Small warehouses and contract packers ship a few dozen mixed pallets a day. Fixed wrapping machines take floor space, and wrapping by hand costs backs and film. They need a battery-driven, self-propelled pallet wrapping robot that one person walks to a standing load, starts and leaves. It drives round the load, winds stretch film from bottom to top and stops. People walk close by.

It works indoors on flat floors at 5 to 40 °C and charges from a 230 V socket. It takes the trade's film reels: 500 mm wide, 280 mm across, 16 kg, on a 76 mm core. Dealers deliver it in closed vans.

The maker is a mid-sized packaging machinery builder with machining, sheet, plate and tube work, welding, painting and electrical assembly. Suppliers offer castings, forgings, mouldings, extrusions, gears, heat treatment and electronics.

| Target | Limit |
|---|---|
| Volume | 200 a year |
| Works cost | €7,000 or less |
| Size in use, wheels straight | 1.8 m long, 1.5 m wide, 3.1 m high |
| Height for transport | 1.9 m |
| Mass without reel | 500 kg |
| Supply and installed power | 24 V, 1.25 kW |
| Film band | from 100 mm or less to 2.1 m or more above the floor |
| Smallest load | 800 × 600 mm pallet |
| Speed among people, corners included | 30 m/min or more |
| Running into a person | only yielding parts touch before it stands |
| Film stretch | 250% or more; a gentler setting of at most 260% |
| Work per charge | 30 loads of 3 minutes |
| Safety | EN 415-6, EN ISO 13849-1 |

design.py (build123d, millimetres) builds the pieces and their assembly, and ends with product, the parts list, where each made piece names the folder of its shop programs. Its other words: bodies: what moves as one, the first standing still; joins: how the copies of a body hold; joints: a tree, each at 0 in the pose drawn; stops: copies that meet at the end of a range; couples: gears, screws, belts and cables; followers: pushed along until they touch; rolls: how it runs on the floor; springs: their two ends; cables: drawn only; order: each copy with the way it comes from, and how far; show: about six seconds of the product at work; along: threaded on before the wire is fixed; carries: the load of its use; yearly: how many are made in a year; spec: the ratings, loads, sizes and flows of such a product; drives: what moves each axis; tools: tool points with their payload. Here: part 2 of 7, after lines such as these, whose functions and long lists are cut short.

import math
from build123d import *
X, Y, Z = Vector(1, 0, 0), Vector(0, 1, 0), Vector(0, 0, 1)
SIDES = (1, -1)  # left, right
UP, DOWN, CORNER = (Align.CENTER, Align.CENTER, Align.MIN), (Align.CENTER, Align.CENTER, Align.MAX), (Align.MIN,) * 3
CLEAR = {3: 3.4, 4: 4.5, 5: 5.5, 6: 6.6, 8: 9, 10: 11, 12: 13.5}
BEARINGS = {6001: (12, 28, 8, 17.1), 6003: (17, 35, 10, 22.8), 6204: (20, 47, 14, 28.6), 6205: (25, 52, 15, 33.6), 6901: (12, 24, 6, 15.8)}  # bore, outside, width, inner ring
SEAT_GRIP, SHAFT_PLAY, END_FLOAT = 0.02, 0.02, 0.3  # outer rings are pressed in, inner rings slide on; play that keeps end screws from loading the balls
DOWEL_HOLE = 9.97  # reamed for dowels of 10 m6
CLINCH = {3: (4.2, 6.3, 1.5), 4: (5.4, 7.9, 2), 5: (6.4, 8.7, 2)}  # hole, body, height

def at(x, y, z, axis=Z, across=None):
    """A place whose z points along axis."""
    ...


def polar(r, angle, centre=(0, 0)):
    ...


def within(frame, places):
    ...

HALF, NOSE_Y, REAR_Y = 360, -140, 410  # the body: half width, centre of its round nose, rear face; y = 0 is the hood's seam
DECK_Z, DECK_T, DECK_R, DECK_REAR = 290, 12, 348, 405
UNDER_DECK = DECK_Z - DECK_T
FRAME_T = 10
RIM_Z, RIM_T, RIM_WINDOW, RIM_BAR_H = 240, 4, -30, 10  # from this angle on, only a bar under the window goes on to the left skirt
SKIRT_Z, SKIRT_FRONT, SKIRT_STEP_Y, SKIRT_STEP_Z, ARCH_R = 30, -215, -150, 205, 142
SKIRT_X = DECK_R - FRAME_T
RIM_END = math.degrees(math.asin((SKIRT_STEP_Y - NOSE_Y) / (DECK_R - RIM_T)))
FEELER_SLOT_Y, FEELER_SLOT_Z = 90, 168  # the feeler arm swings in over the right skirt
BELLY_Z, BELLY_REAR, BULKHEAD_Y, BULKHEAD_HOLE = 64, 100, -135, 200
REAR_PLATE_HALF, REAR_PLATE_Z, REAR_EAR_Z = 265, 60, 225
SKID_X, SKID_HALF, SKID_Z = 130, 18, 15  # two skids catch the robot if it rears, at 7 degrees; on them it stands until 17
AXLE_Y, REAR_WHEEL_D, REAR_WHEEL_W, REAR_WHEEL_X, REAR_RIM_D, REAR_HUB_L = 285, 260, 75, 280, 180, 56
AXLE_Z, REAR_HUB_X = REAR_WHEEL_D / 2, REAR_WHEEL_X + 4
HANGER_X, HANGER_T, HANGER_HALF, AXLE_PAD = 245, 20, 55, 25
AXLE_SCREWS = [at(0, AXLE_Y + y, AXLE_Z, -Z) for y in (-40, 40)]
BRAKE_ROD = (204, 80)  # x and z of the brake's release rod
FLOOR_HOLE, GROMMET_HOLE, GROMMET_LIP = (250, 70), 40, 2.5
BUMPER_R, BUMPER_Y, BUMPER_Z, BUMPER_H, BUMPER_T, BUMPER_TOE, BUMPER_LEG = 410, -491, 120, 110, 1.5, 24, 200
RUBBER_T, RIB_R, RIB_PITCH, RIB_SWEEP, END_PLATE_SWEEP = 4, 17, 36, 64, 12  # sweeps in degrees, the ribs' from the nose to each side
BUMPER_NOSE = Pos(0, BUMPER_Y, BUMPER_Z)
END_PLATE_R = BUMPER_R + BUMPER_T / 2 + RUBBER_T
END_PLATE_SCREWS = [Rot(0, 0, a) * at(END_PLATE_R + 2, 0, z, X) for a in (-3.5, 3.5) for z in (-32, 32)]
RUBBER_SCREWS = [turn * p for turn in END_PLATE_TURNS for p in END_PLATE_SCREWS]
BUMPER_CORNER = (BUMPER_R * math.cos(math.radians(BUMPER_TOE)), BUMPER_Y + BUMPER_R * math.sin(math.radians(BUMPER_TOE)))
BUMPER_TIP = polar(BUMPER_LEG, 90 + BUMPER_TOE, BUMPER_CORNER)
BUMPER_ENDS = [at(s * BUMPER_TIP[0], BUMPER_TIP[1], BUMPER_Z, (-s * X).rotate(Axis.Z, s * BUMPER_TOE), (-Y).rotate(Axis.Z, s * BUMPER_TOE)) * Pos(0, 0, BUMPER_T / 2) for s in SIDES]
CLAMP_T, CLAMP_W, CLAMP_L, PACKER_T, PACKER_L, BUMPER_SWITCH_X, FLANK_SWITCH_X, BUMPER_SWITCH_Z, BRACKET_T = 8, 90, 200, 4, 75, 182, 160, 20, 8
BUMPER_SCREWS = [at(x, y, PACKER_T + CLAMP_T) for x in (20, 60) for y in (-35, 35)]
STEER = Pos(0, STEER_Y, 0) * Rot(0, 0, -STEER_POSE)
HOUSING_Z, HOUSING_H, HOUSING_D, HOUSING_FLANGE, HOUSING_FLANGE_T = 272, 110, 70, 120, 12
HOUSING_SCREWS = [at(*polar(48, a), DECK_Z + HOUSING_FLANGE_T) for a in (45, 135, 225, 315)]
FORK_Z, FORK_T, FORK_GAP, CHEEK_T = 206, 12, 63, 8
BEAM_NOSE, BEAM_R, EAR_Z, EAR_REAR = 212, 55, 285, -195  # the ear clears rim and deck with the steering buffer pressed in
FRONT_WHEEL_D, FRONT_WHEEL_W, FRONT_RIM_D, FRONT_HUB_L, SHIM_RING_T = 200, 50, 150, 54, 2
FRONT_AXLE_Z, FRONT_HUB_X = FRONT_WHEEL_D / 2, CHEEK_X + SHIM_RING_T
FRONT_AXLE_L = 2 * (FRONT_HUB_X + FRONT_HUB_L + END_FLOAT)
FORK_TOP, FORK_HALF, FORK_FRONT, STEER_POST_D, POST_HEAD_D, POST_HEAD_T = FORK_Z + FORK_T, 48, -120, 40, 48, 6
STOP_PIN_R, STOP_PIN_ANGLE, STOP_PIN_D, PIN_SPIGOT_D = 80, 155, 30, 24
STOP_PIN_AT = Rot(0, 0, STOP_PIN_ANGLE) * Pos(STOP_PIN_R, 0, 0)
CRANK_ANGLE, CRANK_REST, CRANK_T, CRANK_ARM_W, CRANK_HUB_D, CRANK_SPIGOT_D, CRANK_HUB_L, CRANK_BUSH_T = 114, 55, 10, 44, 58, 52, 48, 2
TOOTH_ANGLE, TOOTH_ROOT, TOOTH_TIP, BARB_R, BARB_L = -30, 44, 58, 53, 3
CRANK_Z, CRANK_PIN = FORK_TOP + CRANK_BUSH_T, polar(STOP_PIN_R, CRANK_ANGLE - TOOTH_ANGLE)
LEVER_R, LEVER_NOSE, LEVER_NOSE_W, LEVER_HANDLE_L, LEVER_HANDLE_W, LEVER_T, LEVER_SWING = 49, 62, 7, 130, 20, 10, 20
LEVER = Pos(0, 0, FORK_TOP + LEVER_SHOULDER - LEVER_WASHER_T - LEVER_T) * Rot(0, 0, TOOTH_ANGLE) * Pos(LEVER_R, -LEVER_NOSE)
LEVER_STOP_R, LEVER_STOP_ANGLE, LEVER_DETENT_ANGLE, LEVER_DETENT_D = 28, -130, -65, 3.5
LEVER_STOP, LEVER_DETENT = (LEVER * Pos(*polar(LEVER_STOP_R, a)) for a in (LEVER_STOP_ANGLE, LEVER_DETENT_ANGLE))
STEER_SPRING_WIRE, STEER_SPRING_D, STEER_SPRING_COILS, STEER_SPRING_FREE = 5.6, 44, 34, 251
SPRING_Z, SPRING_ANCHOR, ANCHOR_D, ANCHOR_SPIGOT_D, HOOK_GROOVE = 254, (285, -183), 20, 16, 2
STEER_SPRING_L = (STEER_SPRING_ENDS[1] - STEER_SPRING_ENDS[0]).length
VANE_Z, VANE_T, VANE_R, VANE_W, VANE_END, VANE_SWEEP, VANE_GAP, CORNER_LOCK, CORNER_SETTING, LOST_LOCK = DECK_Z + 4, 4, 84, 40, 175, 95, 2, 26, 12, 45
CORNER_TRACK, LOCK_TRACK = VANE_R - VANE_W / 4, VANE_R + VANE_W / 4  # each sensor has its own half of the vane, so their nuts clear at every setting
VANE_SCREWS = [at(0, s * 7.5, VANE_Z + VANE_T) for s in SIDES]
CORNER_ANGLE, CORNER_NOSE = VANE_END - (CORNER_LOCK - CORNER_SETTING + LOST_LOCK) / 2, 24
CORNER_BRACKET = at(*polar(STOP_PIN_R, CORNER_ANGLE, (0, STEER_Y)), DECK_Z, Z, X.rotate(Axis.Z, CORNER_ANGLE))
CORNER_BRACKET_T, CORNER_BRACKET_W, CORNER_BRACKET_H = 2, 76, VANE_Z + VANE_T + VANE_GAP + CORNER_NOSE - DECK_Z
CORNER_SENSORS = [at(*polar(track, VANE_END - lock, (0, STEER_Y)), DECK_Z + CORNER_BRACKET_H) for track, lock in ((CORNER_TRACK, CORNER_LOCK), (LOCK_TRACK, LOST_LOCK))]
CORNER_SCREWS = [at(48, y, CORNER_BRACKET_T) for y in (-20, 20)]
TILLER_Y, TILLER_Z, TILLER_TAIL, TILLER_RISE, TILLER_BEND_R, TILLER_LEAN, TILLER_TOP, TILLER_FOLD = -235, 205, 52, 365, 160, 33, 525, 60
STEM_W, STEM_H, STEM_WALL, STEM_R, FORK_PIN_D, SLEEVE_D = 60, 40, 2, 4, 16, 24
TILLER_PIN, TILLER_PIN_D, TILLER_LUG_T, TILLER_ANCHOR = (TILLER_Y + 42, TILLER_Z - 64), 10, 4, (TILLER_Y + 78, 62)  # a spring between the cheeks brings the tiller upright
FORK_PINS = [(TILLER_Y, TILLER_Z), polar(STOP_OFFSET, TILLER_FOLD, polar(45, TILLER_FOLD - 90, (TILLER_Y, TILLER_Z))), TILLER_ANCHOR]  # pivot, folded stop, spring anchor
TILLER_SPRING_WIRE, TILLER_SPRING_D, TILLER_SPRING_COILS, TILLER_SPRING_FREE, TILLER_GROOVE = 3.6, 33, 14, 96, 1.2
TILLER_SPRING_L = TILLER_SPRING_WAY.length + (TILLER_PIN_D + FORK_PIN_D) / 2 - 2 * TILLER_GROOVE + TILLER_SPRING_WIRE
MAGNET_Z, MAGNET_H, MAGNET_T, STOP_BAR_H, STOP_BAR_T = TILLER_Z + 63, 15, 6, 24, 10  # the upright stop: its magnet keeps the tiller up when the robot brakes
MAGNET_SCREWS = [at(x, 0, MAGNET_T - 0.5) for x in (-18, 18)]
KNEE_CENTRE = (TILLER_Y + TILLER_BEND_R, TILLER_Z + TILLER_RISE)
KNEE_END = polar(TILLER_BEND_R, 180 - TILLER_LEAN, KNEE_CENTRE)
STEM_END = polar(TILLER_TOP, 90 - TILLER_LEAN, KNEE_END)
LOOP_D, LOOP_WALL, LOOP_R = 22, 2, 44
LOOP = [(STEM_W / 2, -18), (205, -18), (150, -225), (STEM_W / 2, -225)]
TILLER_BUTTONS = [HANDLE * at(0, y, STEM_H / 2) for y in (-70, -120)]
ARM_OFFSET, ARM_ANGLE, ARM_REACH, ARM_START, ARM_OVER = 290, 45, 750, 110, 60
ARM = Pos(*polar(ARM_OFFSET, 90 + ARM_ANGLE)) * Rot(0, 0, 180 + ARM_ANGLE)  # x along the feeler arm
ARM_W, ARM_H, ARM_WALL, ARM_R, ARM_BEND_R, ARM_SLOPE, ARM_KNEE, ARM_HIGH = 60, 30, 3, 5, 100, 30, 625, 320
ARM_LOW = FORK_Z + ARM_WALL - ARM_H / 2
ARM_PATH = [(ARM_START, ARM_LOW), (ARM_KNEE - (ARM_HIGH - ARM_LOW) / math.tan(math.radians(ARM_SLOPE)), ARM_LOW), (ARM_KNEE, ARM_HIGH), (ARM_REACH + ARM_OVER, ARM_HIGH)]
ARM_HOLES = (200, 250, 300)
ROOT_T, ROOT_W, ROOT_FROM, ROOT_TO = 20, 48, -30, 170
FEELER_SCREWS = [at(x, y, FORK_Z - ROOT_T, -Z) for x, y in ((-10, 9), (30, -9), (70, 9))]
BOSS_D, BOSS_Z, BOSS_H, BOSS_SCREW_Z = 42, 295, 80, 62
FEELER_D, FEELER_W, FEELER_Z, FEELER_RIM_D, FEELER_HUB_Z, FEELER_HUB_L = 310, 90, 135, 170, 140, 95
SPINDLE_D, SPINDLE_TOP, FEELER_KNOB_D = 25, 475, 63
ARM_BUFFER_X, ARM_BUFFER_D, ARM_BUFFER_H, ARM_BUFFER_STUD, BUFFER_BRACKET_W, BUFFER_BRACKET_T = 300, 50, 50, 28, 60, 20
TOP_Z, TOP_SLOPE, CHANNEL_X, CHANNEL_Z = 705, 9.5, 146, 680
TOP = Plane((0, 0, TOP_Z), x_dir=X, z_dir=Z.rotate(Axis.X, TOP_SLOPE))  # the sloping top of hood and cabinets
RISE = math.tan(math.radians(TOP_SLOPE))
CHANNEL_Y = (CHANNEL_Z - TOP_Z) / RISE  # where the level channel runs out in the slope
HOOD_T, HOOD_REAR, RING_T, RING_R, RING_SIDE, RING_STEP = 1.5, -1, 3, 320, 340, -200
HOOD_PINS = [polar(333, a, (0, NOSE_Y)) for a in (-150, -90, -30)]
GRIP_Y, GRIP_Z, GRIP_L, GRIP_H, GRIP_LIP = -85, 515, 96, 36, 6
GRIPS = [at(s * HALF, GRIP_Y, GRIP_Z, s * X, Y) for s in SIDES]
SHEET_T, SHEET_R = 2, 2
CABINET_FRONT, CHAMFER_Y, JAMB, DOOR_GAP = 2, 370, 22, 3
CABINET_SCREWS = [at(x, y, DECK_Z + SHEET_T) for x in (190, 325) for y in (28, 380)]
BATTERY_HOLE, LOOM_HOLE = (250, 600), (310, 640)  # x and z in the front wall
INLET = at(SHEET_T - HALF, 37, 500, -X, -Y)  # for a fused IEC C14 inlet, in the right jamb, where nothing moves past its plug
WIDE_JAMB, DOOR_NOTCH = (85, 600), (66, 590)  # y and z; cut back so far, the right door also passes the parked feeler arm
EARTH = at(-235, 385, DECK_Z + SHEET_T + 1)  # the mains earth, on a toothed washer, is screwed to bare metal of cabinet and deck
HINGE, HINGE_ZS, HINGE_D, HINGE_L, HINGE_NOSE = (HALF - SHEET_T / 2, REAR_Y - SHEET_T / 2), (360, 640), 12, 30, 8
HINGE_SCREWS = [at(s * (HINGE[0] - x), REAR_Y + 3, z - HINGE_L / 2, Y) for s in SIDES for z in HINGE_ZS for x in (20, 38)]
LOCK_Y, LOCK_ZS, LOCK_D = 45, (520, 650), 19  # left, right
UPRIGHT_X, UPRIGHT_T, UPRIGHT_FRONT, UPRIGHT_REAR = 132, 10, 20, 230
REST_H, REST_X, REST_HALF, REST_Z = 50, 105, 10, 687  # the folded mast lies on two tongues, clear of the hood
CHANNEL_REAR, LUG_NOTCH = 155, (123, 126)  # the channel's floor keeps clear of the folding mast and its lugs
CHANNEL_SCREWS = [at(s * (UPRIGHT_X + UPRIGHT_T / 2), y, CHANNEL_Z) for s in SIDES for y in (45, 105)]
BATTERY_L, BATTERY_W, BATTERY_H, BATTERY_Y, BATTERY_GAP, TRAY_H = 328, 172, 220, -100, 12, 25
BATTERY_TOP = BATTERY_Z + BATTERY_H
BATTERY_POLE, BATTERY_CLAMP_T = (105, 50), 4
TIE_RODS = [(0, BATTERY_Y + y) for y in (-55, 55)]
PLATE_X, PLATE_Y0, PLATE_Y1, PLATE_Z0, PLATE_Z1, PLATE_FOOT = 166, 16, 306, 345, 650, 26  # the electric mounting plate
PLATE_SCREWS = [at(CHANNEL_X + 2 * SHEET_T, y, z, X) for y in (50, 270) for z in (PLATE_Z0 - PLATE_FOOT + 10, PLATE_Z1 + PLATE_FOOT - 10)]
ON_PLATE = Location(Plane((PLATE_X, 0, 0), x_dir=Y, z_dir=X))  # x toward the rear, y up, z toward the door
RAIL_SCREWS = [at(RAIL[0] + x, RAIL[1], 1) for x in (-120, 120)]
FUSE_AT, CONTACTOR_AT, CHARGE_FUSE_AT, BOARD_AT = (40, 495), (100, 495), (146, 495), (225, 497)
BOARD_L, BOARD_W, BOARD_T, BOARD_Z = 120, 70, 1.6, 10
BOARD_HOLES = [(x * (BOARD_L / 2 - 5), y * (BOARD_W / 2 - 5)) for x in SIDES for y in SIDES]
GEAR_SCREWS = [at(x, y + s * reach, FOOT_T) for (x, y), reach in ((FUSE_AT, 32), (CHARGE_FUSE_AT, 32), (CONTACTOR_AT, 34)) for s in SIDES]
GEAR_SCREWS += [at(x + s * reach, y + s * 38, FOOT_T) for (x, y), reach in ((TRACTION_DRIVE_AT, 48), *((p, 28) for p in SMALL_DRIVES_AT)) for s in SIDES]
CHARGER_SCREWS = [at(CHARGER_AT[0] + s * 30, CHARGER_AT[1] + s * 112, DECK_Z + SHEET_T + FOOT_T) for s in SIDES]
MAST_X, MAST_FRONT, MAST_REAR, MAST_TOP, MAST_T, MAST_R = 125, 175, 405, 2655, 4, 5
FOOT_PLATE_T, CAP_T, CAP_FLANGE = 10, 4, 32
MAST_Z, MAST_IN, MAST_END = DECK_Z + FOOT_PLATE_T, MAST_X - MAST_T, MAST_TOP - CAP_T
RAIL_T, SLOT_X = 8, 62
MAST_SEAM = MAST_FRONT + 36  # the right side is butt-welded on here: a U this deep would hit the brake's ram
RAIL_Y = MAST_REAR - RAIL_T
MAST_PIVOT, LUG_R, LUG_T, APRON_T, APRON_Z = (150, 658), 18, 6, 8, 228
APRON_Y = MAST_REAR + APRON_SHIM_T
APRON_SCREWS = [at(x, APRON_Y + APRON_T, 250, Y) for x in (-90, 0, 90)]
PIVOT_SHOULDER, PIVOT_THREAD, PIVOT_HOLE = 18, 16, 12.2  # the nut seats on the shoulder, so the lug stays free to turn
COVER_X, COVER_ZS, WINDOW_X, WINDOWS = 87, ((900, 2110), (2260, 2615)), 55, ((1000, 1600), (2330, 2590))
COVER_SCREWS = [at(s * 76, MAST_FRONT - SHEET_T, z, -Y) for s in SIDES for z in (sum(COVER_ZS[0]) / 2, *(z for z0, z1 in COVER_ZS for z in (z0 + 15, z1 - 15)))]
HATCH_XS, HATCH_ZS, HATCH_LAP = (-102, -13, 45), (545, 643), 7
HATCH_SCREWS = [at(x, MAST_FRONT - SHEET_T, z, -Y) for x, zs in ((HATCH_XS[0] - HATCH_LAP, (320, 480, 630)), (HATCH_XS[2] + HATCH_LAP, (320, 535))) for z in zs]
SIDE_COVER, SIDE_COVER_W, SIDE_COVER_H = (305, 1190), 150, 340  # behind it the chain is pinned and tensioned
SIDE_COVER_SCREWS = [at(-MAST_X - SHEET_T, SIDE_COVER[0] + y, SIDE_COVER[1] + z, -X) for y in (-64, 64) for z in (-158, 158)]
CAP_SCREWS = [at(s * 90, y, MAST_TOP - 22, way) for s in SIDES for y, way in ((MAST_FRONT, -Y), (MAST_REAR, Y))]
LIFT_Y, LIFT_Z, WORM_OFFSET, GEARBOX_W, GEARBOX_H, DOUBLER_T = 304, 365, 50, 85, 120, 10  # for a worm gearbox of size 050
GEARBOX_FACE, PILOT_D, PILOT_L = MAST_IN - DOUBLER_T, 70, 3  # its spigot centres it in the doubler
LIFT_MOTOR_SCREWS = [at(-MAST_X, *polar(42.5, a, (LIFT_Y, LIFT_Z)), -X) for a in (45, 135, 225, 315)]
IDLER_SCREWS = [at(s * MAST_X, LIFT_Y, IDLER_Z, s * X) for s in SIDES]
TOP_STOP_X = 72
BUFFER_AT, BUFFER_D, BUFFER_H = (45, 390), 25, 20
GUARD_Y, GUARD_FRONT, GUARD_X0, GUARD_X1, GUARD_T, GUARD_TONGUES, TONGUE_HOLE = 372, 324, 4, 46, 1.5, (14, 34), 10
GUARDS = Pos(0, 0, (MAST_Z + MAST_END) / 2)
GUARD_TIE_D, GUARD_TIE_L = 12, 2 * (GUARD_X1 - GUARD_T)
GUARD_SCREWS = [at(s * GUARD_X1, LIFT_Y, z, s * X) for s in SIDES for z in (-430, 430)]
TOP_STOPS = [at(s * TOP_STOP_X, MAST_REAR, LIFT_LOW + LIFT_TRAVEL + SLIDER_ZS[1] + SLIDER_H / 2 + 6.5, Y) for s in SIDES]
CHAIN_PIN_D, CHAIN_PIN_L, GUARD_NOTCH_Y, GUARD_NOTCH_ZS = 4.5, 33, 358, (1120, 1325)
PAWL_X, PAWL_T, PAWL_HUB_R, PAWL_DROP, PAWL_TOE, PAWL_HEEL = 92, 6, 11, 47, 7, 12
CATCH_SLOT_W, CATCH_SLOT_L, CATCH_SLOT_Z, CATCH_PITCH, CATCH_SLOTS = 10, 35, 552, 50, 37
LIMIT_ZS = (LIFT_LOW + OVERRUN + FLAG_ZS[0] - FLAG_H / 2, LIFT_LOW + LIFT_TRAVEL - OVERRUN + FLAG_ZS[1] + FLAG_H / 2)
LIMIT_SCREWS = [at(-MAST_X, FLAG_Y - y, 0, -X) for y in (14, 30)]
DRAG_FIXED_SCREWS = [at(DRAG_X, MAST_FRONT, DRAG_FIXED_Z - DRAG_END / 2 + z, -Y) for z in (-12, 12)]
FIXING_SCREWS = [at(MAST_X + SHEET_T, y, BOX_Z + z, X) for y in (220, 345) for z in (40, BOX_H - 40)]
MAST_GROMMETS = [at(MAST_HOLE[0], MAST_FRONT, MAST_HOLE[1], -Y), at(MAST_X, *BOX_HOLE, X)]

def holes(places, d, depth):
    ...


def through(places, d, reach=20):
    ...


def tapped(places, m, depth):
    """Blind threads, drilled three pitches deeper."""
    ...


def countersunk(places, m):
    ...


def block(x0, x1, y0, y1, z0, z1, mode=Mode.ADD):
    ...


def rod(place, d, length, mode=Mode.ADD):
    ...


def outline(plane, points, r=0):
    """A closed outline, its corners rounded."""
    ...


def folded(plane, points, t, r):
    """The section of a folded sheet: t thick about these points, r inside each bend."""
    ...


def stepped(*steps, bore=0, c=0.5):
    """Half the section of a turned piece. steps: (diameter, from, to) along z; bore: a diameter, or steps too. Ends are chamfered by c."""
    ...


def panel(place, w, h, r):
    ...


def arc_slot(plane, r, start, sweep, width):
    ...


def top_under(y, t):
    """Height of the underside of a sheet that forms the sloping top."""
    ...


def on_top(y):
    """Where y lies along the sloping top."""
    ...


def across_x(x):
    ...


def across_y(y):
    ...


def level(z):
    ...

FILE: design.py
def make_rim():
    with BuildPart() as rim:
        section = outline(Plane.XZ.rotated((0, 0, 180)), [(DECK_R - RIM_T, RIM_Z), (DECK_R, RIM_Z), (DECK_R, UNDER_DECK), (DECK_R - RIM_T, UNDER_DECK)])
        revolve(section, Axis.Z, 180 + RIM_END)
        window = outline(Plane.XZ.rotated((0, 0, RIM_WINDOW)), [(DECK_R - 10, RIM_Z + RIM_BAR_H), (DECK_R + 10, RIM_Z + RIM_BAR_H), (DECK_R + 10, UNDER_DECK), (DECK_R - 10, UNDER_DECK)])
        revolve(window, Axis.Z, -RIM_WINDOW, mode=Mode.SUBTRACT)
    return rim.part


def skirt(step_y, step_z):
    with BuildPart() as plate:
        points = [(SKIRT_FRONT, SKIRT_Z), (AXLE_Y - 60, SKIRT_Z), (AXLE_Y - 60, UNDER_DECK), (step_y, UNDER_DECK), (step_y, step_z), (SKIRT_FRONT, step_z)]
        extrude(outline(across_x(-FRAME_T / 2), points, 5), amount=FRAME_T)
        through([at(0, AXLE_Y, AXLE_Z, X)], 2 * ARCH_R)
    return plate.part


def make_left_skirt():
    return skirt(SKIRT_STEP_Y, SKIRT_STEP_Z)


def make_right_skirt():
    return skirt(FEELER_SLOT_Y, FEELER_SLOT_Z)


def make_belly_plate():
    with BuildPart() as plate:
        block(-SKIRT_X, SKIRT_X, SKIRT_FRONT, BELLY_REAR, BELLY_Z - FRAME_T, BELLY_Z)
        through(within(STEER * ARM, FEELER_SCREWS), 22, FORK_Z)  # the key reaches the feeler's screws through these
    return plate.part


def make_bulkhead():
    with BuildPart() as plate:
        block(-SKIRT_X, SKIRT_X, BULKHEAD_Y, BULKHEAD_Y + FRAME_T, BELLY_Z, FEELER_SLOT_Z)
        through([at(s * BULKHEAD_HOLE, BULKHEAD_Y, BUMPER_Z, Y) for s in SIDES], GROMMET_HOLE)  # ways for the bumper and tiller cables
    return plate.part


def make_rear_plate():
    with BuildPart() as plate:
        skid = [(SKID_X - 2 * SKID_HALF, REAR_PLATE_Z), (SKID_X - SKID_HALF, SKID_Z), (SKID_X + SKID_HALF, SKID_Z), (SKID_X + 2 * SKID_HALF, REAR_PLATE_Z)]
        half = [*skid, (REAR_PLATE_HALF, REAR_PLATE_Z), (REAR_PLATE_HALF, REAR_EAR_Z), (DECK_R, REAR_EAR_Z), (DECK_R, UNDER_DECK)]
        extrude(outline(across_y(DECK_REAR), half + [(-x, z) for x, z in half[::-1]], 5), amount=FRAME_T)
        through(APRON_SCREWS, 10, 30)
        block(BRAKE_ROD[0] - 7, BRAKE_ROD[0] + 7, DECK_REAR - FRAME_T, DECK_REAR, REAR_PLATE_Z, BRAKE_ROD[1] + 7, Mode.SUBTRACT)
    return plate.part


def make_axle_hanger():
    with BuildPart() as hanger:
        low, rear = AXLE_Z + AXLE_PAD, DECK_REAR - FRAME_T
        extrude(outline(across_x(-HANGER_T / 2), [(AXLE_Y - HANGER_HALF, low), (AXLE_Y + HANGER_HALF, low), (rear, low + 40), (rear, UNDER_DECK), (AXLE_Y - HANGER_HALF, UNDER_DECK)]), amount=HANGER_T)
        tapped(AXLE_SCREWS, 10, AXLE_PAD + 20)
    return hanger.part


def make_buffer_bracket():
    with BuildPart() as bracket:
        half = BUFFER_BRACKET_W / 2
        block(-half, half, -half, UNDER_DECK - ARM_LOW, -BUFFER_BRACKET_T, 0)
        fillet(bracket.edges().filter_by(Axis.Z).group_by(Axis.Y)[0], 10)
        through([Pos()], 10, BUFFER_BRACKET_T)
    return bracket.part


def make_mast_upright():
    with BuildPart() as upright:
        top = CHANNEL_Z - SHEET_T
        extrude(outline(across_x(-UPRIGHT_T / 2), [(UPRIGHT_FRONT, DECK_Z), (UPRIGHT_REAR, DECK_Z), (UPRIGHT_REAR, top), (UPRIGHT_FRONT, top)], 5), amount=UPRIGHT_T)
        through([at(0, *MAST_PIVOT, X)], PIVOT_HOLE)  # both uprights are drilled in line on the welded chassis
        tapped([at(0, p.position.Y, top) for p in CHANNEL_SCREWS[:2]], 4, 10)
    return upright.part


def make_mast_rest():
    with BuildPart() as rest:
        top = CHANNEL_Z - SHEET_T
        half = [(UPRIGHT_X, top - REST_H), (UPRIGHT_X, top), (REST_X + REST_HALF, top), (REST_X + REST_HALF, REST_Z), (REST_X - REST_HALF, REST_Z), (REST_X - REST_HALF, top)]
        extrude(outline(across_y(UPRIGHT_FRONT + FRAME_T), half + [(-x, z) for x, z in half[::-1]]), amount=FRAME_T)
    return rest.part


# ================================================================ bumper
def make_bumper_bracket():
    with BuildPart() as bracket:
        block(5, 75, BELLY_Z - BUMPER_Z, BUMPER_Z - BELLY_Z, -BUMPER_T - BRACKET_T, -BUMPER_T)
        through(BUMPER_SCREWS, 6, 30)
    return bracket.part


def make_bumper_strip():
    with BuildPart() as strip:
        with BuildSketch(level(BUMPER_Z - BUMPER_H / 2)):
            with BuildLine():
                for r in (-BUMPER_T / 2, BUMPER_T / 2):
                    (cx, cy), (tx, ty) = polar(r, BUMPER_TOE, BUMPER_CORNER), polar(r, BUMPER_TOE, BUMPER_TIP)
                    ThreePointArc((cx, cy), (0, BUMPER_Y - BUMPER_R - r), (-cx, cy))
                    for s in SIDES:
                        Line((s * cx, cy), (s * tx, ty))
                        Line((s * tx, ty), (s * BUMPER_TIP[0], BUMPER_TIP[1]))
            make_face()
        extrude(amount=BUMPER_H)
        through([end * p for end in BUMPER_ENDS for p in BUMPER_SCREWS], CLEAR[6])
        through(within(BUMPER_NOSE, RUBBER_SCREWS), CLEAR[6])
    return strip.part


def make_bumper_end_plate():
    with BuildPart() as plate:
        section = [(END_PLATE_R, -BUMPER_H / 2), (END_PLATE_R + 2, -BUMPER_H / 2), (END_PLATE_R + 2, BUMPER_H / 2), (END_PLATE_R, BUMPER_H / 2)]
        revolve(outline(Plane.XZ.rotated((0, 0, -END_PLATE_SWEEP / 2)), section), Axis.Z, END_PLATE_SWEEP)
        through(END_PLATE_SCREWS, CLEAR[6])
    return plate.part


def make_bumper_packer():
    with BuildPart() as packer:
        extrude(outline(Plane.XY, [(5, -CLAMP_W / 2), (PACKER_L, -CLAMP_W / 2), (PACKER_L, CLAMP_W / 2), (5, CLAMP_W / 2)], 3), amount=PACKER_T)
        through(BUMPER_SCREWS, CLEAR[6])
    return packer.part


def make_bumper_clamp():
    with BuildPart() as clamp:
        half = [(5, CLAMP_W / 2), (PACKER_L + 25, CLAMP_W / 2), (CLAMP_L, 20)]
        extrude(outline(level(PACKER_T), half + [(x, -y) for x, y in half[::-1]], 4), amount=CLAMP_T)
        through(BUMPER_SCREWS, CLEAR[6])
        through([at(x, 0, 0) for x in (BUMPER_SWITCH_X, FLANK_SWITCH_X)], 12)  # M12 x 1: a switch is set by screwing it in
    return clamp.part


# ================================================================ steering
def make_steering_housing():
    _, seat, width, _ = BEARINGS[6205]
    flange = DECK_Z - HOUSING_Z
    with BuildPart() as housing:
        revolve(stepped((HOUSING_D, 0, flange), (HOUSING_FLANGE, flange, flange + HOUSING_FLANGE_T), (HOUSING_D, flange + HOUSING_FLANGE_T, HOUSING_H),
                        bore=[(seat - SEAT_GRIP, 0, width), (seat - 6, width, HOUSING_H - width), (seat - SEAT_GRIP, HOUSING_H - width, HOUSING_H)], c=1), Axis.Z)
        holes(within(Pos(0, 0, -HOUSING_Z), HOUSING_SCREWS), CLEAR[8], HOUSING_FLANGE_T)
    return housing.part


def make_steering_post():
    seat, top, crank = HOUSING_Z - FORK_Z, HOUSING_Z + HOUSING_H + END_FLOAT - FORK_Z, CRANK_Z + CRANK_HUB_L + CRANK_BUSH_T - FORK_Z
    with BuildPart() as post:
        revolve(stepped((POST_HEAD_D, -POST_HEAD_T, 0), (STEER_POST_D - 0.05, 0, crank), (32, crank, seat), (25 - SHAFT_PLAY, seat, top), c=1), Axis.Z)  # its head is welded under the fork plate
        tapped([at(0, 0, top)], 10, 22)
    return post.part


def make_stop_pin():
    with BuildPart() as pin:
        revolve(stepped((PIN_SPIGOT_D - 0.2, 0, FORK_T), (STOP_PIN_D, FORK_T, VANE_Z - FORK_Z)), Axis.Z)
        tapped(within(Pos(0, 0, -VANE_T - FORK_Z), VANE_SCREWS), 4, 10)
    return pin.part


def make_corner_vane():
    with BuildPart() as vane:
        inner, outer = VANE_R - VANE_W / 2, VANE_R + VANE_W / 2
        revolve(outline(Plane.XZ.rotated((0, 0, VANE_END - VANE_SWEEP)), [(inner, VANE_Z), (outer, VANE_Z), (outer, VANE_Z + VANE_T), (inner, VANE_Z + VANE_T)]), Axis.Z, VANE_SWEEP)
        countersunk(within(STOP_PIN_AT, VANE_SCREWS), 4)
    return vane.part


def make_fork_plate():
    with BuildPart() as plate:
        tongue = [tuple((ARM * Pos(x, y, 0)).position)[:2] for x, y in ((ROOT_FROM - 10, -32), (ARM_START - 15, -32), (ARM_START - 15, 40))]
        extrude(outline(level(FORK_Z), [(-FORK_HALF, -60), (-FORK_HALF, FORK_FRONT), (FORK_HALF, FORK_FRONT), (FORK_HALF, 60), *tongue], 12), amount=FORK_T)
        through([at(0, 0, FORK_Z)], STEER_POST_D + 0.2)
        through([STOP_PIN_AT * Pos(0, 0, FORK_Z)], PIN_SPIGOT_D + 0.2)
        through(within(ARM, FEELER_SCREWS), 8, 40)
        through([LEVER], 10)
        through([LEVER_STOP], DOWEL_HOLE)
        through([LEVER_DETENT], BALL_PLUNGER_D)
    return plate.part


def make_fork_cheek():
    with BuildPart() as cheek:
        low, high, nose = FRONT_AXLE_Z - BEAM_R, FRONT_AXLE_Z + BEAM_R, -BEAM_NOSE - BEAM_R + 5
        points = [(45, low), (45, FORK_Z), (-55, FORK_Z), (-95, high), (-150, high), (-165, TILLER_Z + 10), (EAR_REAR, RIM_Z - 5), (EAR_REAR, EAR_Z), (TILLER_Y - 5, EAR_Z), (nose, TILLER_Z + 15), (nose, FRONT_AXLE_Z), (-BEAM_NOSE, low)]
        extrude(outline(across_x(-CHEEK_T / 2), points, 8), amount=CHEEK_T)
        rod(at(-CHEEK_T / 2, -BEAM_NOSE, FRONT_AXLE_Z + 1, X), 2 * BEAM_R, CHEEK_T)
        through([at(0, 0, FRONT_AXLE_Z, X)], 20)
        through([at(0, *p, X) for p in FORK_PINS], CLEAR[8])
    return cheek.part


def make_front_axle():
    with BuildPart() as axle:
        revolve(stepped((20 - SHAFT_PLAY, 0, FRONT_AXLE_L), c=1), Axis.Z)
        tapped([at(0, 0, FRONT_AXLE_L), at(0, 0, 0, -Z)], 10, 22)
    return axle.part


def hook_pin(d, length):
    """Half the section of a pin whose middle groove takes the tiller spring's hook."""
    return stepped((d, 0, length / 2 - 2), (d - 2 * TILLER_GROOVE, length / 2 - 2, length / 2 + 2), (d, length / 2 + 2, length))


def make_fork_pin():
    with BuildPart() as pin:
        revolve(hook_pin(FORK_PIN_D - 0.06, FORK_GAP), Axis.Z)
        tapped([at(0, 0, FORK_GAP), at(0, 0, 0, -Z)], 8, 16)
    return pin.part


def make_stop_bar():
    with BuildPart() as bar:
        block(-FORK_GAP / 2, FORK_GAP / 2, -STOP_BAR_H / 2, STOP_BAR_H / 2, -STOP_BAR_T, 0)
        through(MAGNET_SCREWS, 4)
    return bar.part


def make_spring_crank():
    with BuildPart() as crank:
        with BuildSketch():
            Circle(TOOTH_TIP)  # the released lever passes over this rim, and can't be put in away from the right lock
            with Locations((BARB_R, 0), (TOOTH_TIP, -BARB_L)):
                Rectangle(2 * TOOTH_TIP, TOOTH_TIP, align=(Align.MAX, Align.MAX), mode=Mode.SUBTRACT)
            Circle(TOOTH_ROOT)
            SlotCenterPoint((CRANK_PIN[0] / 2, CRANK_PIN[1] / 2), CRANK_PIN, CRANK_ARM_W)
        extrude(amount=CRANK_T)
        through([Pos()], CRANK_SPIGOT_D + 0.2)
        through([Pos(*CRANK_PIN)], PIN_SPIGOT_D + 0.2)
    return crank.part


def make_crank_hub():
    with BuildPart() as hub:
        revolve(stepped((CRANK_SPIGOT_D - 0.2, 0, CRANK_T), (CRANK_HUB_D, CRANK_T, CRANK_HUB_L), bore=STEER_POST_D + 2 * CRANK_BUSH_T), Axis.Z)
    return hub.part


def hook_seat(d, z0, hook, z1):
    """The steps of a pin with a groove for the steering spring's hook."""
    return (d, z0, hook - 3), (d - 2 * HOOK_GROOVE, hook - 3, hook + 3), (d, hook + 3, z1)


def make_crank_pin():
    with BuildPart() as pin:
        revolve(stepped((PIN_SPIGOT_D - 0.2, 0, CRANK_T), *hook_seat(STOP_PIN_D, CRANK_T, SPRING_Z - CRANK_Z, DECK_Z - 2 - CRANK_Z)), Axis.Z)
    return pin.part


def make_spring_anchor():
    with BuildPart() as pin:
        hook = SPRING_Z - UNDER_DECK
        revolve(stepped(*hook_seat(ANCHOR_D, hook - 12, hook, 0), (ANCHOR_SPIGOT_D - 0.2, 0, DECK_T - 1)), Axis.Z)
    return pin.part


def make_release_lever():
    nose, handle = LEVER_NOSE_W / 2, LEVER_HANDLE_W / 2
    with BuildPart() as lever:
        with BuildSketch():
            Polygon((-nose, LEVER_NOSE), (-nose, 42), (-15, 0), (-40, -20), (-18, -44), (18, -44), (42, -handle), (15, handle), (nose, LEVER_NOSE - 2 * BARB_L), (nose, LEVER_NOSE), align=None)
            SlotCenterPoint(((LEVER_HANDLE_L - handle) / 2, 0), (0, 0), LEVER_HANDLE_W)
        extrude(amount=LEVER_T)
        extrude(arc_slot(Plane.XY, LEVER_STOP_R, LEVER_STOP_ANGLE + 1, LEVER_SWING - 2, 11), amount=LEVER_T, dir=Z, mode=Mode.SUBTRACT)  # its ends are the stops
        through([Pos()], 12)
        through([Pos(*polar(LEVER_STOP_R, LEVER_DETENT_ANGLE + a)) for a in (0, LEVER_SWING)], LEVER_DETENT_D)  # the detent's ball drops into these
    return lever.part


def coil(d, wire, length):
    r = (d - wire) / 2
    with BuildPart() as spring:
        with BuildLine(Plane.XZ) as hook:
            Line((r, 2 * r), (r, r))
            CenterArc((0, r), r, 0, -210)
        with BuildSketch(Plane((r, 0, 2 * r))):
            Circle(wire / 2 - 0.05)
        sweep(path=hook.wire())
        split(bisect_by=Plane.XY)
        mirror(about=level(length / 2))
        revolve(stepped((d, 2 * r - wire / 2, length - 2 * r + wire / 2), bore=d - 2 * wire, c=0), Axis.Z)
    return spring.part


def make_steering_spring():
    return coil(STEER_SPRING_D, STEER_SPRING_WIRE, STEER_SPRING_L)


def make_corner_bracket():
    with BuildPart() as bracket:
        m = CORNER_BRACKET_T / 2
        extrude(folded(across_y(CORNER_BRACKET_W / 2), [(-18, CORNER_BRACKET_H - m), (30, CORNER_BRACKET_H - m), (30, m), (60, m)], CORNER_BRACKET_T, SHEET_R), amount=CORNER_BRACKET_W)
        slot = arc_slot(Plane((-STOP_PIN_R, 0, CORNER_BRACKET_H)), CORNER_TRACK, VANE_END - CORNER_LOCK - CORNER_SETTING - CORNER_ANGLE, 2 * CORNER_SETTING, 12.5)
        extrude(slot, amount=CORNER_BRACKET_T, dir=-Z, mode=Mode.SUBTRACT)
        through([CORNER_BRACKET.inverse() * CORNER_SENSORS[1]], 12.5, 5)
        through(CORNER_SCREWS, CLEAR[5])
    return bracket.part


def make_tiller_stem():
    with BuildPart() as stem:
        with BuildLine(Plane.YZ) as path:
            Line((TILLER_Y, TILLER_Z - TILLER_TAIL), (TILLER_Y, KNEE_CENTRE[1]))
            CenterArc(KNEE_CENTRE, TILLER_BEND_R, 180, -TILLER_LEAN)
            Line(KNEE_END, STEM_END)
        with BuildSketch(Plane((0, TILLER_Y, TILLER_Z - TILLER_TAIL))):
            RectangleRounded(STEM_W, STEM_H, STEM_R)
            RectangleRounded(STEM_W - 2 * STEM_WALL, STEM_H - 2 * STEM_WALL, STEM_R - STEM_WALL, mode=Mode.SUBTRACT)
        sweep(path=path.wire())
        through([at(0, TILLER_Y, TILLER_Z, X)], SLEEVE_D, STEM_W)
        holes(TILLER_BUTTONS, 20, 5)
    return stem.part


def make_tiller_sleeve():
    with BuildPart() as sleeve:
        revolve(stepped((SLEEVE_D - 0.2, 0, STEM_W), bore=FORK_PIN_D + 2), Axis.Z)
    return sleeve.part


def make_tiller_lug():
    (y, z), half, tail = TILLER_PIN, STEM_H / 2 - STEM_R, TILLER_Z - TILLER_TAIL
    with BuildPart() as lug:
        points = [(TILLER_Y - half, tail + 20), (TILLER_Y + half, tail + 20), (TILLER_Y + half, z + 10), (y + 10, z + 10), (y + 10, z - 10), (TILLER_Y - half, z - 10)]
        extrude(outline(across_x(-TILLER_LUG_T / 2), points, 3), amount=TILLER_LUG_T)
        through([at(0, y, z, X)], TILLER_PIN_D + 0.2)
    return lug.part


def make_tiller_pin():
    with BuildPart() as pin:
        revolve(hook_pin(TILLER_PIN_D, STEM_W - 2 * STEM_WALL), Axis.Z)
    return pin.part


def make_tiller_spring():
    return coil(TILLER_SPRING_D, TILLER_SPRING_WIRE, TILLER_SPRING_L)


def make_tiller_loop():
    with BuildPart() as loop:
        with BuildLine() as path:
            FilletPolyline(*LOOP, radius=LOOP_R)
        with BuildSketch(Plane((*LOOP[0], 0), z_dir=X)):
            Circle(LOOP_D / 2)
            Circle(LOOP_D / 2 - LOOP_WALL, mode=Mode.SUBTRACT)
        sweep(path=path.wire())
    return loop.part


def make_feeler_arm():
    with BuildPart() as arm:
        with BuildLine(Plane.XZ) as path:
            FilletPolyline(*ARM_PATH, radius=ARM_BEND_R)
        with BuildSketch(Plane((ARM_START, 0, ARM_LOW), x_dir=Y, z_dir=X)):
            RectangleRounded(ARM_W, ARM_H, ARM_R)
            RectangleRounded(ARM_W - 2 * ARM_WALL, ARM_H - 2 * ARM_WALL, ARM_R - ARM_WALL, mode=Mode.SUBTRACT)
        sweep(path=path.wire())
        through([at(ARM_REACH, 0, ARM_HIGH)], BOSS_D, ARM_H)
        through([at(x, 0, ARM_LOW) for x in ARM_HOLES], 9, ARM_H)
    return arm.part


def make_feeler_root():
    with BuildPart() as root:
        extrude(outline(level(FORK_Z - ROOT_T), [(ROOT_FROM, -ROOT_W / 2), (ROOT_TO, -ROOT_W / 2), (ROOT_TO, ROOT_W / 2), (ROOT_FROM, ROOT_W / 2)], 5), amount=ROOT_T)
        through(FEELER_SCREWS, CLEAR[8])
    return root.part


def make_feeler_boss():
    with BuildPart() as boss:
        revolve(stepped((BOSS_D - 0.2, 0, BOSS_H), bore=SPINDLE_D + 0.2, c=1), Axis.Z)
        holes([at(BOSS_D / 2, 0, BOSS_SCREW_Z, X)], 8, BOSS_D / 2)
    return boss.part


def make_feeler_spindle():
    with BuildPart() as spindle:
        top = SPINDLE_TOP - FEELER_HUB_Z
        revolve(stepped((20 - SHAFT_PLAY, -END_FLOAT, FEELER_HUB_L + SHIM_RING_T), (SPINDLE_D, FEELER_HUB_L + SHIM_RING_T, top), c=1), Axis.Z)
        tapped([at(0, 0, top), at(0, 0, -END_FLOAT, -Z)], 10, 22)
    return spindle.part


# ================================================================ hood
def hood_plan(r, z):
    with BuildSketch(level(z)) as plan:
        with BuildLine():
            CenterArc((0, NOSE_Y), r, 180, 180)
            Polyline((r, NOSE_Y), (r, HOOD_REAR), (-r, HOOD_REAR), (-r, NOSE_Y))
        make_face()
    return plan.sketch


def make_hood_skirt():
    with BuildPart() as skirt:
        extrude(hood_plan(HALF, DECK_Z), amount=TOP_Z - DECK_Z)
        extrude(hood_plan(HALF - HOOD_T, DECK_Z), amount=TOP_Z - DECK_Z, mode=Mode.SUBTRACT)
        split(bisect_by=TOP.offset(-HOOD_T), keep=Keep.BOTTOM)
        for grip in GRIPS:
            extrude(panel(grip, GRIP_L, GRIP_H, 4), amount=-5, mode=Mode.SUBTRACT)
    return skirt.part


def make_hood_top():
    with BuildPart() as top:
        with BuildSketch(TOP):
            with Locations((0, on_top(NOSE_Y))):
                Ellipse(HALF, on_top(HALF))
            with Locations((0, on_top(NOSE_Y))):
                Rectangle(2 * HALF, HALF + 20, align=(Align.CENTER, Align.MIN), mode=Mode.SUBTRACT)
                Rectangle(2 * HALF, on_top(HOOD_REAR - NOSE_Y), align=(Align.CENTER, Align.MIN))
            with Locations((0, on_top(CHANNEL_Y))):
                Rectangle(2 * CHANNEL_X, HALF, align=(Align.CENTER, Align.MIN), mode=Mode.SUBTRACT)
        extrude(amount=-HOOD_T)
    return top.part


def make_hood_channel():
    with BuildPart() as floor:
        block(-CHANNEL_X, CHANNEL_X, CHANNEL_Y + 0.25, HOOD_REAR, CHANNEL_Z - HOOD_T, CHANNEL_Z)
    return floor.part


def make_hood_cheek():
    with BuildPart() as cheek:
        low = CHANNEL_Z - 8
        extrude(outline(across_x(-HOOD_T / 2), [(CHANNEL_Y, low), (HOOD_REAR, low), (HOOD_REAR, top_under(HOOD_REAR, HOOD_T)), (CHANNEL_Y, top_under(CHANNEL_Y, HOOD_T))]), amount=HOOD_T)
    return cheek.part


def make_hood_ring():
    with BuildPart() as ring:
        extrude(hood_plan(HALF - HOOD_T, DECK_Z), amount=RING_T)
        through([at(0, NOSE_Y, DECK_Z)], 2 * RING_R)
        block(-RING_SIDE, RING_SIDE, RING_STEP, 0, DECK_Z, DECK_Z + RING_T, Mode.SUBTRACT)
        through([at(*p, DECK_Z) for p in HOOD_PINS], 11)
    return ring.part


# ================================================================ cabinets and battery tray
CHAMFER_Z = TOP_Z + CHAMFER_Y * RISE
REAR_WALL_Z = CHAMFER_Z - (REAR_Y - CHAMFER_Y) - 2

def cabinet_wall(s):
    m, outer = SHEET_T / 2, HALF - SHEET_T
    with BuildPart() as wall:
        plan = [(outer - m, JAMB if s > 0 else WIDE_JAMB[0]), (outer - m, CABINET_FRONT + m), (CHANNEL_X + m, CABINET_FRONT + m), (CHANNEL_X + m, REAR_Y - m), (HINGE[0] - 2, REAR_Y - m)]
        extrude(folded(level(DECK_Z), [(s * x, y) for x, y in plan], SHEET_T, SHEET_R), amount=CHAMFER_Z - DECK_Z)
        front = top_under(CABINET_FRONT, SHEET_T)
        roof = [(0, front), (8, front), (10, top_under(10, SHEET_T)), (CHAMFER_Y - 3, top_under(CHAMFER_Y - 3, SHEET_T)), (REAR_Y - 7, REAR_WALL_Z + 6), (REAR_Y - 7, REAR_WALL_Z), (REAR_Y + 1, REAR_WALL_Z), (REAR_Y + 1, 800), (0, 800)]
        extrude(outline(Plane.YZ, roof), amount=HALF, both=True, mode=Mode.SUBTRACT)
        for z in HINGE_ZS:
            block(s * (HINGE[0] - HINGE_NOSE), s * HALF, REAR_Y - 5, REAR_Y, z - HINGE_L - 2, z + HINGE_L + 4, Mode.SUBTRACT)
        through(HINGE_SCREWS, CLINCH[5][0], 8)
        through([at(s * BATTERY_HOLE[0], CABINET_FRONT, BATTERY_HOLE[1], Y)], GROMMET_HOLE)
        if s > 0:
            through([at(LOOM_HOLE[0], CABINET_FRONT, LOOM_HOLE[1], Y)], GROMMET_HOLE)
            through(PLATE_SCREWS, CLINCH[5][0])
        else:
            block(-HALF, 5 - HALF, JAMB, WIDE_JAMB[0], WIDE_JAMB[1], CHAMFER_Z, Mode.SUBTRACT)
            extrude(panel(INLET, IEC_INLET_CUT_W, IEC_INLET_CUT_H, 1), amount=-SHEET_T, mode=Mode.SUBTRACT)
            through(LIFT_MOTOR_SCREWS, 18, 30)  # the key reaches the lift motor's screws through these
    return wall.part


def make_left_cabinet_wall():
    return cabinet_wall(1)


def make_right_cabinet_wall():
    return cabinet_wall(-1)


def make_cabinet_roof():
    with BuildPart() as roof:
        m = SHEET_T / 2
        path = [(CABINET_FRONT, top_under(CABINET_FRONT, m)), (CHAMFER_Y, top_under(CHAMFER_Y, m)), (REAR_Y - 0.5, REAR_WALL_Z + 1.5)]
        extrude(folded(Plane.YZ, path, SHEET_T, SHEET_R), amount=(HALF - CHANNEL_X) / 2, both=True)
    return roof.part


def make_cabinet_floor():
    with BuildPart() as floor:
        extrude(outline(level(DECK_Z), [(CHANNEL_X + SHEET_T, CABINET_FRONT + SHEET_T), (HALF - 2 * SHEET_T, CABINET_FRONT + SHEET_T), (HALF - 2 * SHEET_T, REAR_Y - SHEET_T), (CHANNEL_X + SHEET_T, REAR_Y - SHEET_T)], 4), amount=SHEET_T)
        through(CABINET_SCREWS, CLEAR[6])
        through([at(*FLOOR_HOLE, DECK_Z)], GROMMET_HOLE)
        through([at(-p.position.X, p.position.Y, DECK_Z) for p in CHARGER_SCREWS], CLEAR[5])
        through([at(-EARTH.position.X, EARTH.position.Y, DECK_Z)], CLEAR[6])
    return floor.part


def door_leaf(lock_z, front_edge):
    with BuildPart() as door:
        front, rear, low = CABINET_FRONT + 1, HINGE[1] - 2, DECK_Z + 0.5
        points = [*front_edge(front, low), (rear, low), (rear, REAR_WALL_Z - 1), (CHAMFER_Y - 2, top_under(CHAMFER_Y, SHEET_T) - DOOR_GAP), (front, top_under(front, SHEET_T) - DOOR_GAP)]
        extrude(outline(across_x(-SHEET_T / 2), points, 2), amount=SHEET_T)
        for z in HINGE_ZS:
            block(-2, 2, HINGE[1] - HINGE_NOSE, REAR_Y, z - HINGE_L - 4, z + HINGE_L + 2, Mode.SUBTRACT)
        through([at(0, LOCK_Y, lock_z, X)], LOCK_D + 0.2)
    return door.part


def make_cabinet_door():
    return door_leaf(LOCK_ZS[0], lambda front, low: [(front, low)])


def make_right_cabinet_door():
    return door_leaf(LOCK_ZS[1], lambda front, low: [(front, DOOR_NOTCH[1]), DOOR_NOTCH, (DOOR_NOTCH[0], low)])


def make_channel_floor():
    with BuildPart() as floor:
        half = [(CHANNEL_X - 1, CABINET_FRONT), (CHANNEL_X - 1, LUG_NOTCH[1]), LUG_NOTCH, (LUG_NOTCH[0], CHANNEL_REAR)]
        extrude(outline(level(CHANNEL_Z - SHEET_T), half + [(-x, y) for x, y in half[::-1]], 2), amount=SHEET_T)
        for s in SIDES:
            extrude(panel(Pos(s * REST_X, UPRIGHT_FRONT + FRAME_T / 2, CHANNEL_Z), 2 * REST_HALF + 3, FRAME_T + 3, 1), amount=-SHEET_T, mode=Mode.SUBTRACT)
        through(CHANNEL_SCREWS, CLEAR[4])
    return floor.part


def pan(x0, x1, y0, y1, z, rim, t):
    """A sheet whose outside lies at z, with four flanges folded to the height rim."""
    way = math.copysign(1, rim - z)
    m, zone = t / 2, SHEET_R + t + 0.5
    extrude(folded(across_y(y1 - zone), [(x0 + m, rim), (x0 + m, z + way * m), (x1 - m, z + way * m), (x1 - m, rim)], t, SHEET_R), amount=y1 - y0 - 2 * zone)
    extrude(folded(across_x(x0 + zone), [(y0 + m, rim), (y0 + m, z + way * m), (y1 - m, z + way * m), (y1 - m, rim)], t, SHEET_R), amount=x1 - x0 - 2 * zone)


def make_battery_tray():
    with BuildPart() as tray:
        x, y = BATTERY_L + BATTERY_GAP / 2 + SHEET_T + SHEET_R, BATTERY_W / 2 + SHEET_T + SHEET_R
        pan(-x, x, BATTERY_Y - y, BATTERY_Y + y, DECK_Z, DECK_Z + TRAY_H, SHEET_T)
        through([at(*p, DECK_Z) for p in TIE_RODS], CLEAR[8])
    return tray.part


def make_battery_clamp():
    with BuildPart() as clamp:
        z, tongue = BATTERY_TOP + BATTERY_CLAMP_T / 2, BATTERY_GAP - 0.4
        extrude(outline(level(BATTERY_TOP), [(-35, BATTERY_Y - 70), (35, BATTERY_Y - 70), (35, BATTERY_Y + 70), (-35, BATTERY_Y + 70)], 8), amount=BATTERY_CLAMP_T)
        extrude(folded(across_x(-tongue / 2), [(BATTERY_Y - 78, z - 28), (BATTERY_Y - 78, z), (BATTERY_Y + 78, z), (BATTERY_Y + 78, z - 28)], BATTERY_CLAMP_T, 4), amount=tongue)  # its tongues part the batteries
        through([at(*p, BATTERY_TOP) for p in TIE_RODS], CLEAR[8])
    return clamp.part


def make_mounting_plate():
    with BuildPart() as plate:
        foot, face = CHANNEL_X + 1.5 * SHEET_T, PLATE_X - SHEET_T / 2
        hat = [(foot, PLATE_Z0 - PLATE_FOOT), (foot, PLATE_Z0), (face, PLATE_Z0), (face, PLATE_Z1), (foot, PLATE_Z1), (foot, PLATE_Z1 + PLATE_FOOT)]
        extrude(folded(across_y(PLATE_Y1), hat, SHEET_T, SHEET_R), amount=PLATE_Y1 - PLATE_Y0)
        through(PLATE_SCREWS, CLEAR[5], 5)
        through(within(ON_PLATE, RAIL_SCREWS + GEAR_SCREWS), CLINCH[4][0], 6)
        through([ON_PLATE * at(BOARD_AT[0] + x, BOARD_AT[1] + y, 0) for x, y in BOARD_HOLES], CLINCH[3][0], 6)
    return plate.part


def make_interface_board():
    with BuildPart() as board:
        Box(BOARD_L, BOARD_W, BOARD_T, align=UP)
        through([at(*p, 0) for p in BOARD_HOLES], 3.2)
    return board.part


# ================================================================ mast
def mast_holes():
    through(COVER_SCREWS + SIDE_COVER_SCREWS + HATCH_SCREWS + FIXING_SCREWS, 4)
    through(CAP_SCREWS, CLEAR[4])
    through(LIFT_MOTOR_SCREWS, CLEAR[8])
    through(IDLER_SCREWS, CLEAR[10])
    through([Pos(0, 0, z) * p for z in LIMIT_ZS for p in LIMIT_SCREWS], CLEAR[4])
    through(MAST_GROMMETS, GROMMET_HOLE)


def hatch_outline(y, low, lap):
    """The hatch's opening, grown by lap, and by twice that where the screws stand."""
    (x0, x1, x2), (z1, z2) = HATCH_XS, HATCH_ZS
    return outline(across_y(y), [(x0 - 2 * lap, low), (x2 + 2 * lap, low), (x2 + 2 * lap, z1 + lap), (x1 + lap, z1 + lap), (x1 + lap, z2 + lap), (x0 - 2 * lap, z2 + lap)], 5)


def make_mast():
    with BuildPart() as mast:
        m = MAST_T / 2
        extrude(folded(level(MAST_Z), [(m - MAST_X, MAST_SEAM), (m - MAST_X, MAST_FRONT + m), (MAST_X - m, MAST_FRONT + m), (MAST_X - m, RAIL_Y)], MAST_T, MAST_R), amount=MAST_END - MAST_Z)
        for z0, z1 in WINDOWS:
            extrude(outline(across_y(MAST_FRONT + MAST_T), [(-WINDOW_X, z0), (WINDOW_X, z0), (WINDOW_X, z1), (-WINDOW_X, z1)], 15), amount=MAST_T, mode=Mode.SUBTRACT)
        extrude(hatch_outline(MAST_FRONT + MAST_T, DECK_Z, 0), amount=MAST_T, mode=Mode.SUBTRACT)
        mast_holes()
        countersunk(DRAG_FIXED_SCREWS, 5)
    return mast.part


def make_mast_side():
    with BuildPart() as side:
        block(-MAST_X, -MAST_IN, MAST_SEAM, RAIL_Y, MAST_Z, MAST_END)
        extrude(panel(at(-MAST_X, *SIDE_COVER, X, Y), SIDE_COVER_W - 50, SIDE_COVER_H - 50, 15), amount=MAST_T, mode=Mode.SUBTRACT)
        mast_holes()
    return side.part


def make_mast_rail():
    # the two rails are clamped to gauge blocks every 300 while they are welded on, which holds their slot to 0.3
    with BuildPart() as rail:
        block(SLOT_X, MAST_X, -RAIL_T / 2, RAIL_T / 2, MAST_Z, MAST_END)
        through([at(p.position.X, 0, p.position.Z, Y) for p in CAP_SCREWS[:1]], CLEAR[4])
        through([at(TOP_STOP_X, 0, TOP_STOPS[0].position.Z, Y)], 8)
        with Locations(*[(PAWL_X, 0, CATCH_SLOT_Z + k * CATCH_PITCH) for k in range(CATCH_SLOTS)]):
            Box(CATCH_SLOT_W, RAIL_T, CATCH_SLOT_L, align=UP, mode=Mode.SUBTRACT)
    return rail.part


def make_mast_foot():
    with BuildPart() as foot:
        extrude(outline(level(DECK_Z), [(-MAST_X, MAST_FRONT - 10), (MAST_X, MAST_FRONT - 10), (MAST_X, APRON_Y), (-MAST_X, APRON_Y)], 3), amount=FOOT_PLATE_T)
        through([at(*BUFFER_AT, MAST_Z)], 6)
        through([at(s * x, GUARD_Y, MAST_Z) for s in SIDES for x in GUARD_TONGUES], TONGUE_HOLE)
    return foot.part


def make_mast_doubler():
    with BuildPart() as doubler:
        block(-MAST_IN, -GEARBOX_FACE, LIFT_Y - 84, LIFT_Y + 84, MAST_Z, LIFT_Z + GEARBOX_H / 2 + 5)
        through(LIFT_MOTOR_SCREWS, CLEAR[8])
        through([at(-MAST_IN, LIFT_Y, LIFT_Z, X)], PILOT_D + 0.3)
    return doubler.part


def make_chain_guard():
    half, m, tongue = (MAST_END - MAST_Z) / 2 - 0.1, GUARD_T / 2, TONGUE_HOLE / 2 - 0.1
    section = [(GUARD_X0, GUARD_Y), (GUARD_X1 - m, GUARD_Y), (GUARD_X1 - m, GUARD_FRONT)]
    with BuildPart() as guard:
        extrude(folded(level(-half), section, GUARD_T, SHEET_R), amount=2 * half)
        for x in GUARD_TONGUES:
            block(x - tongue, x + tongue, GUARD_Y - m, GUARD_Y + m, -half - CAP_T, half + CAP_T)
        block(GUARD_X1 - 5, GUARD_X1, GUARD_FRONT, GUARD_Y + m, half - GEARBOX_H - 10, half, Mode.SUBTRACT)  # on the right the gearbox fills this notch; on the left it lies over 2500 high
        block(GUARD_X1 - 5, GUARD_X1, GUARD_FRONT, GUARD_NOTCH_Y, *(GUARDS.position.Z - z for z in GUARD_NOTCH_ZS), Mode.SUBTRACT)
        for screw in GUARD_SCREWS[:2]:
            block(GUARD_X1 - GUARD_T, GUARD_X1, LIFT_Y - 9, GUARD_FRONT, screw.position.Z - 20, screw.position.Z + 20)
        through(GUARD_SCREWS[:2], CLEAR[6], 5)
    return guard.part


def make_guard_tie():
    with BuildPart() as tie:
        revolve(stepped((GUARD_TIE_D, 0, GUARD_TIE_L)), Axis.Z)
        tapped([at(0, 0, GUARD_TIE_L), at(0, 0, 0, -Z)], 6, 12)
    return tie.part
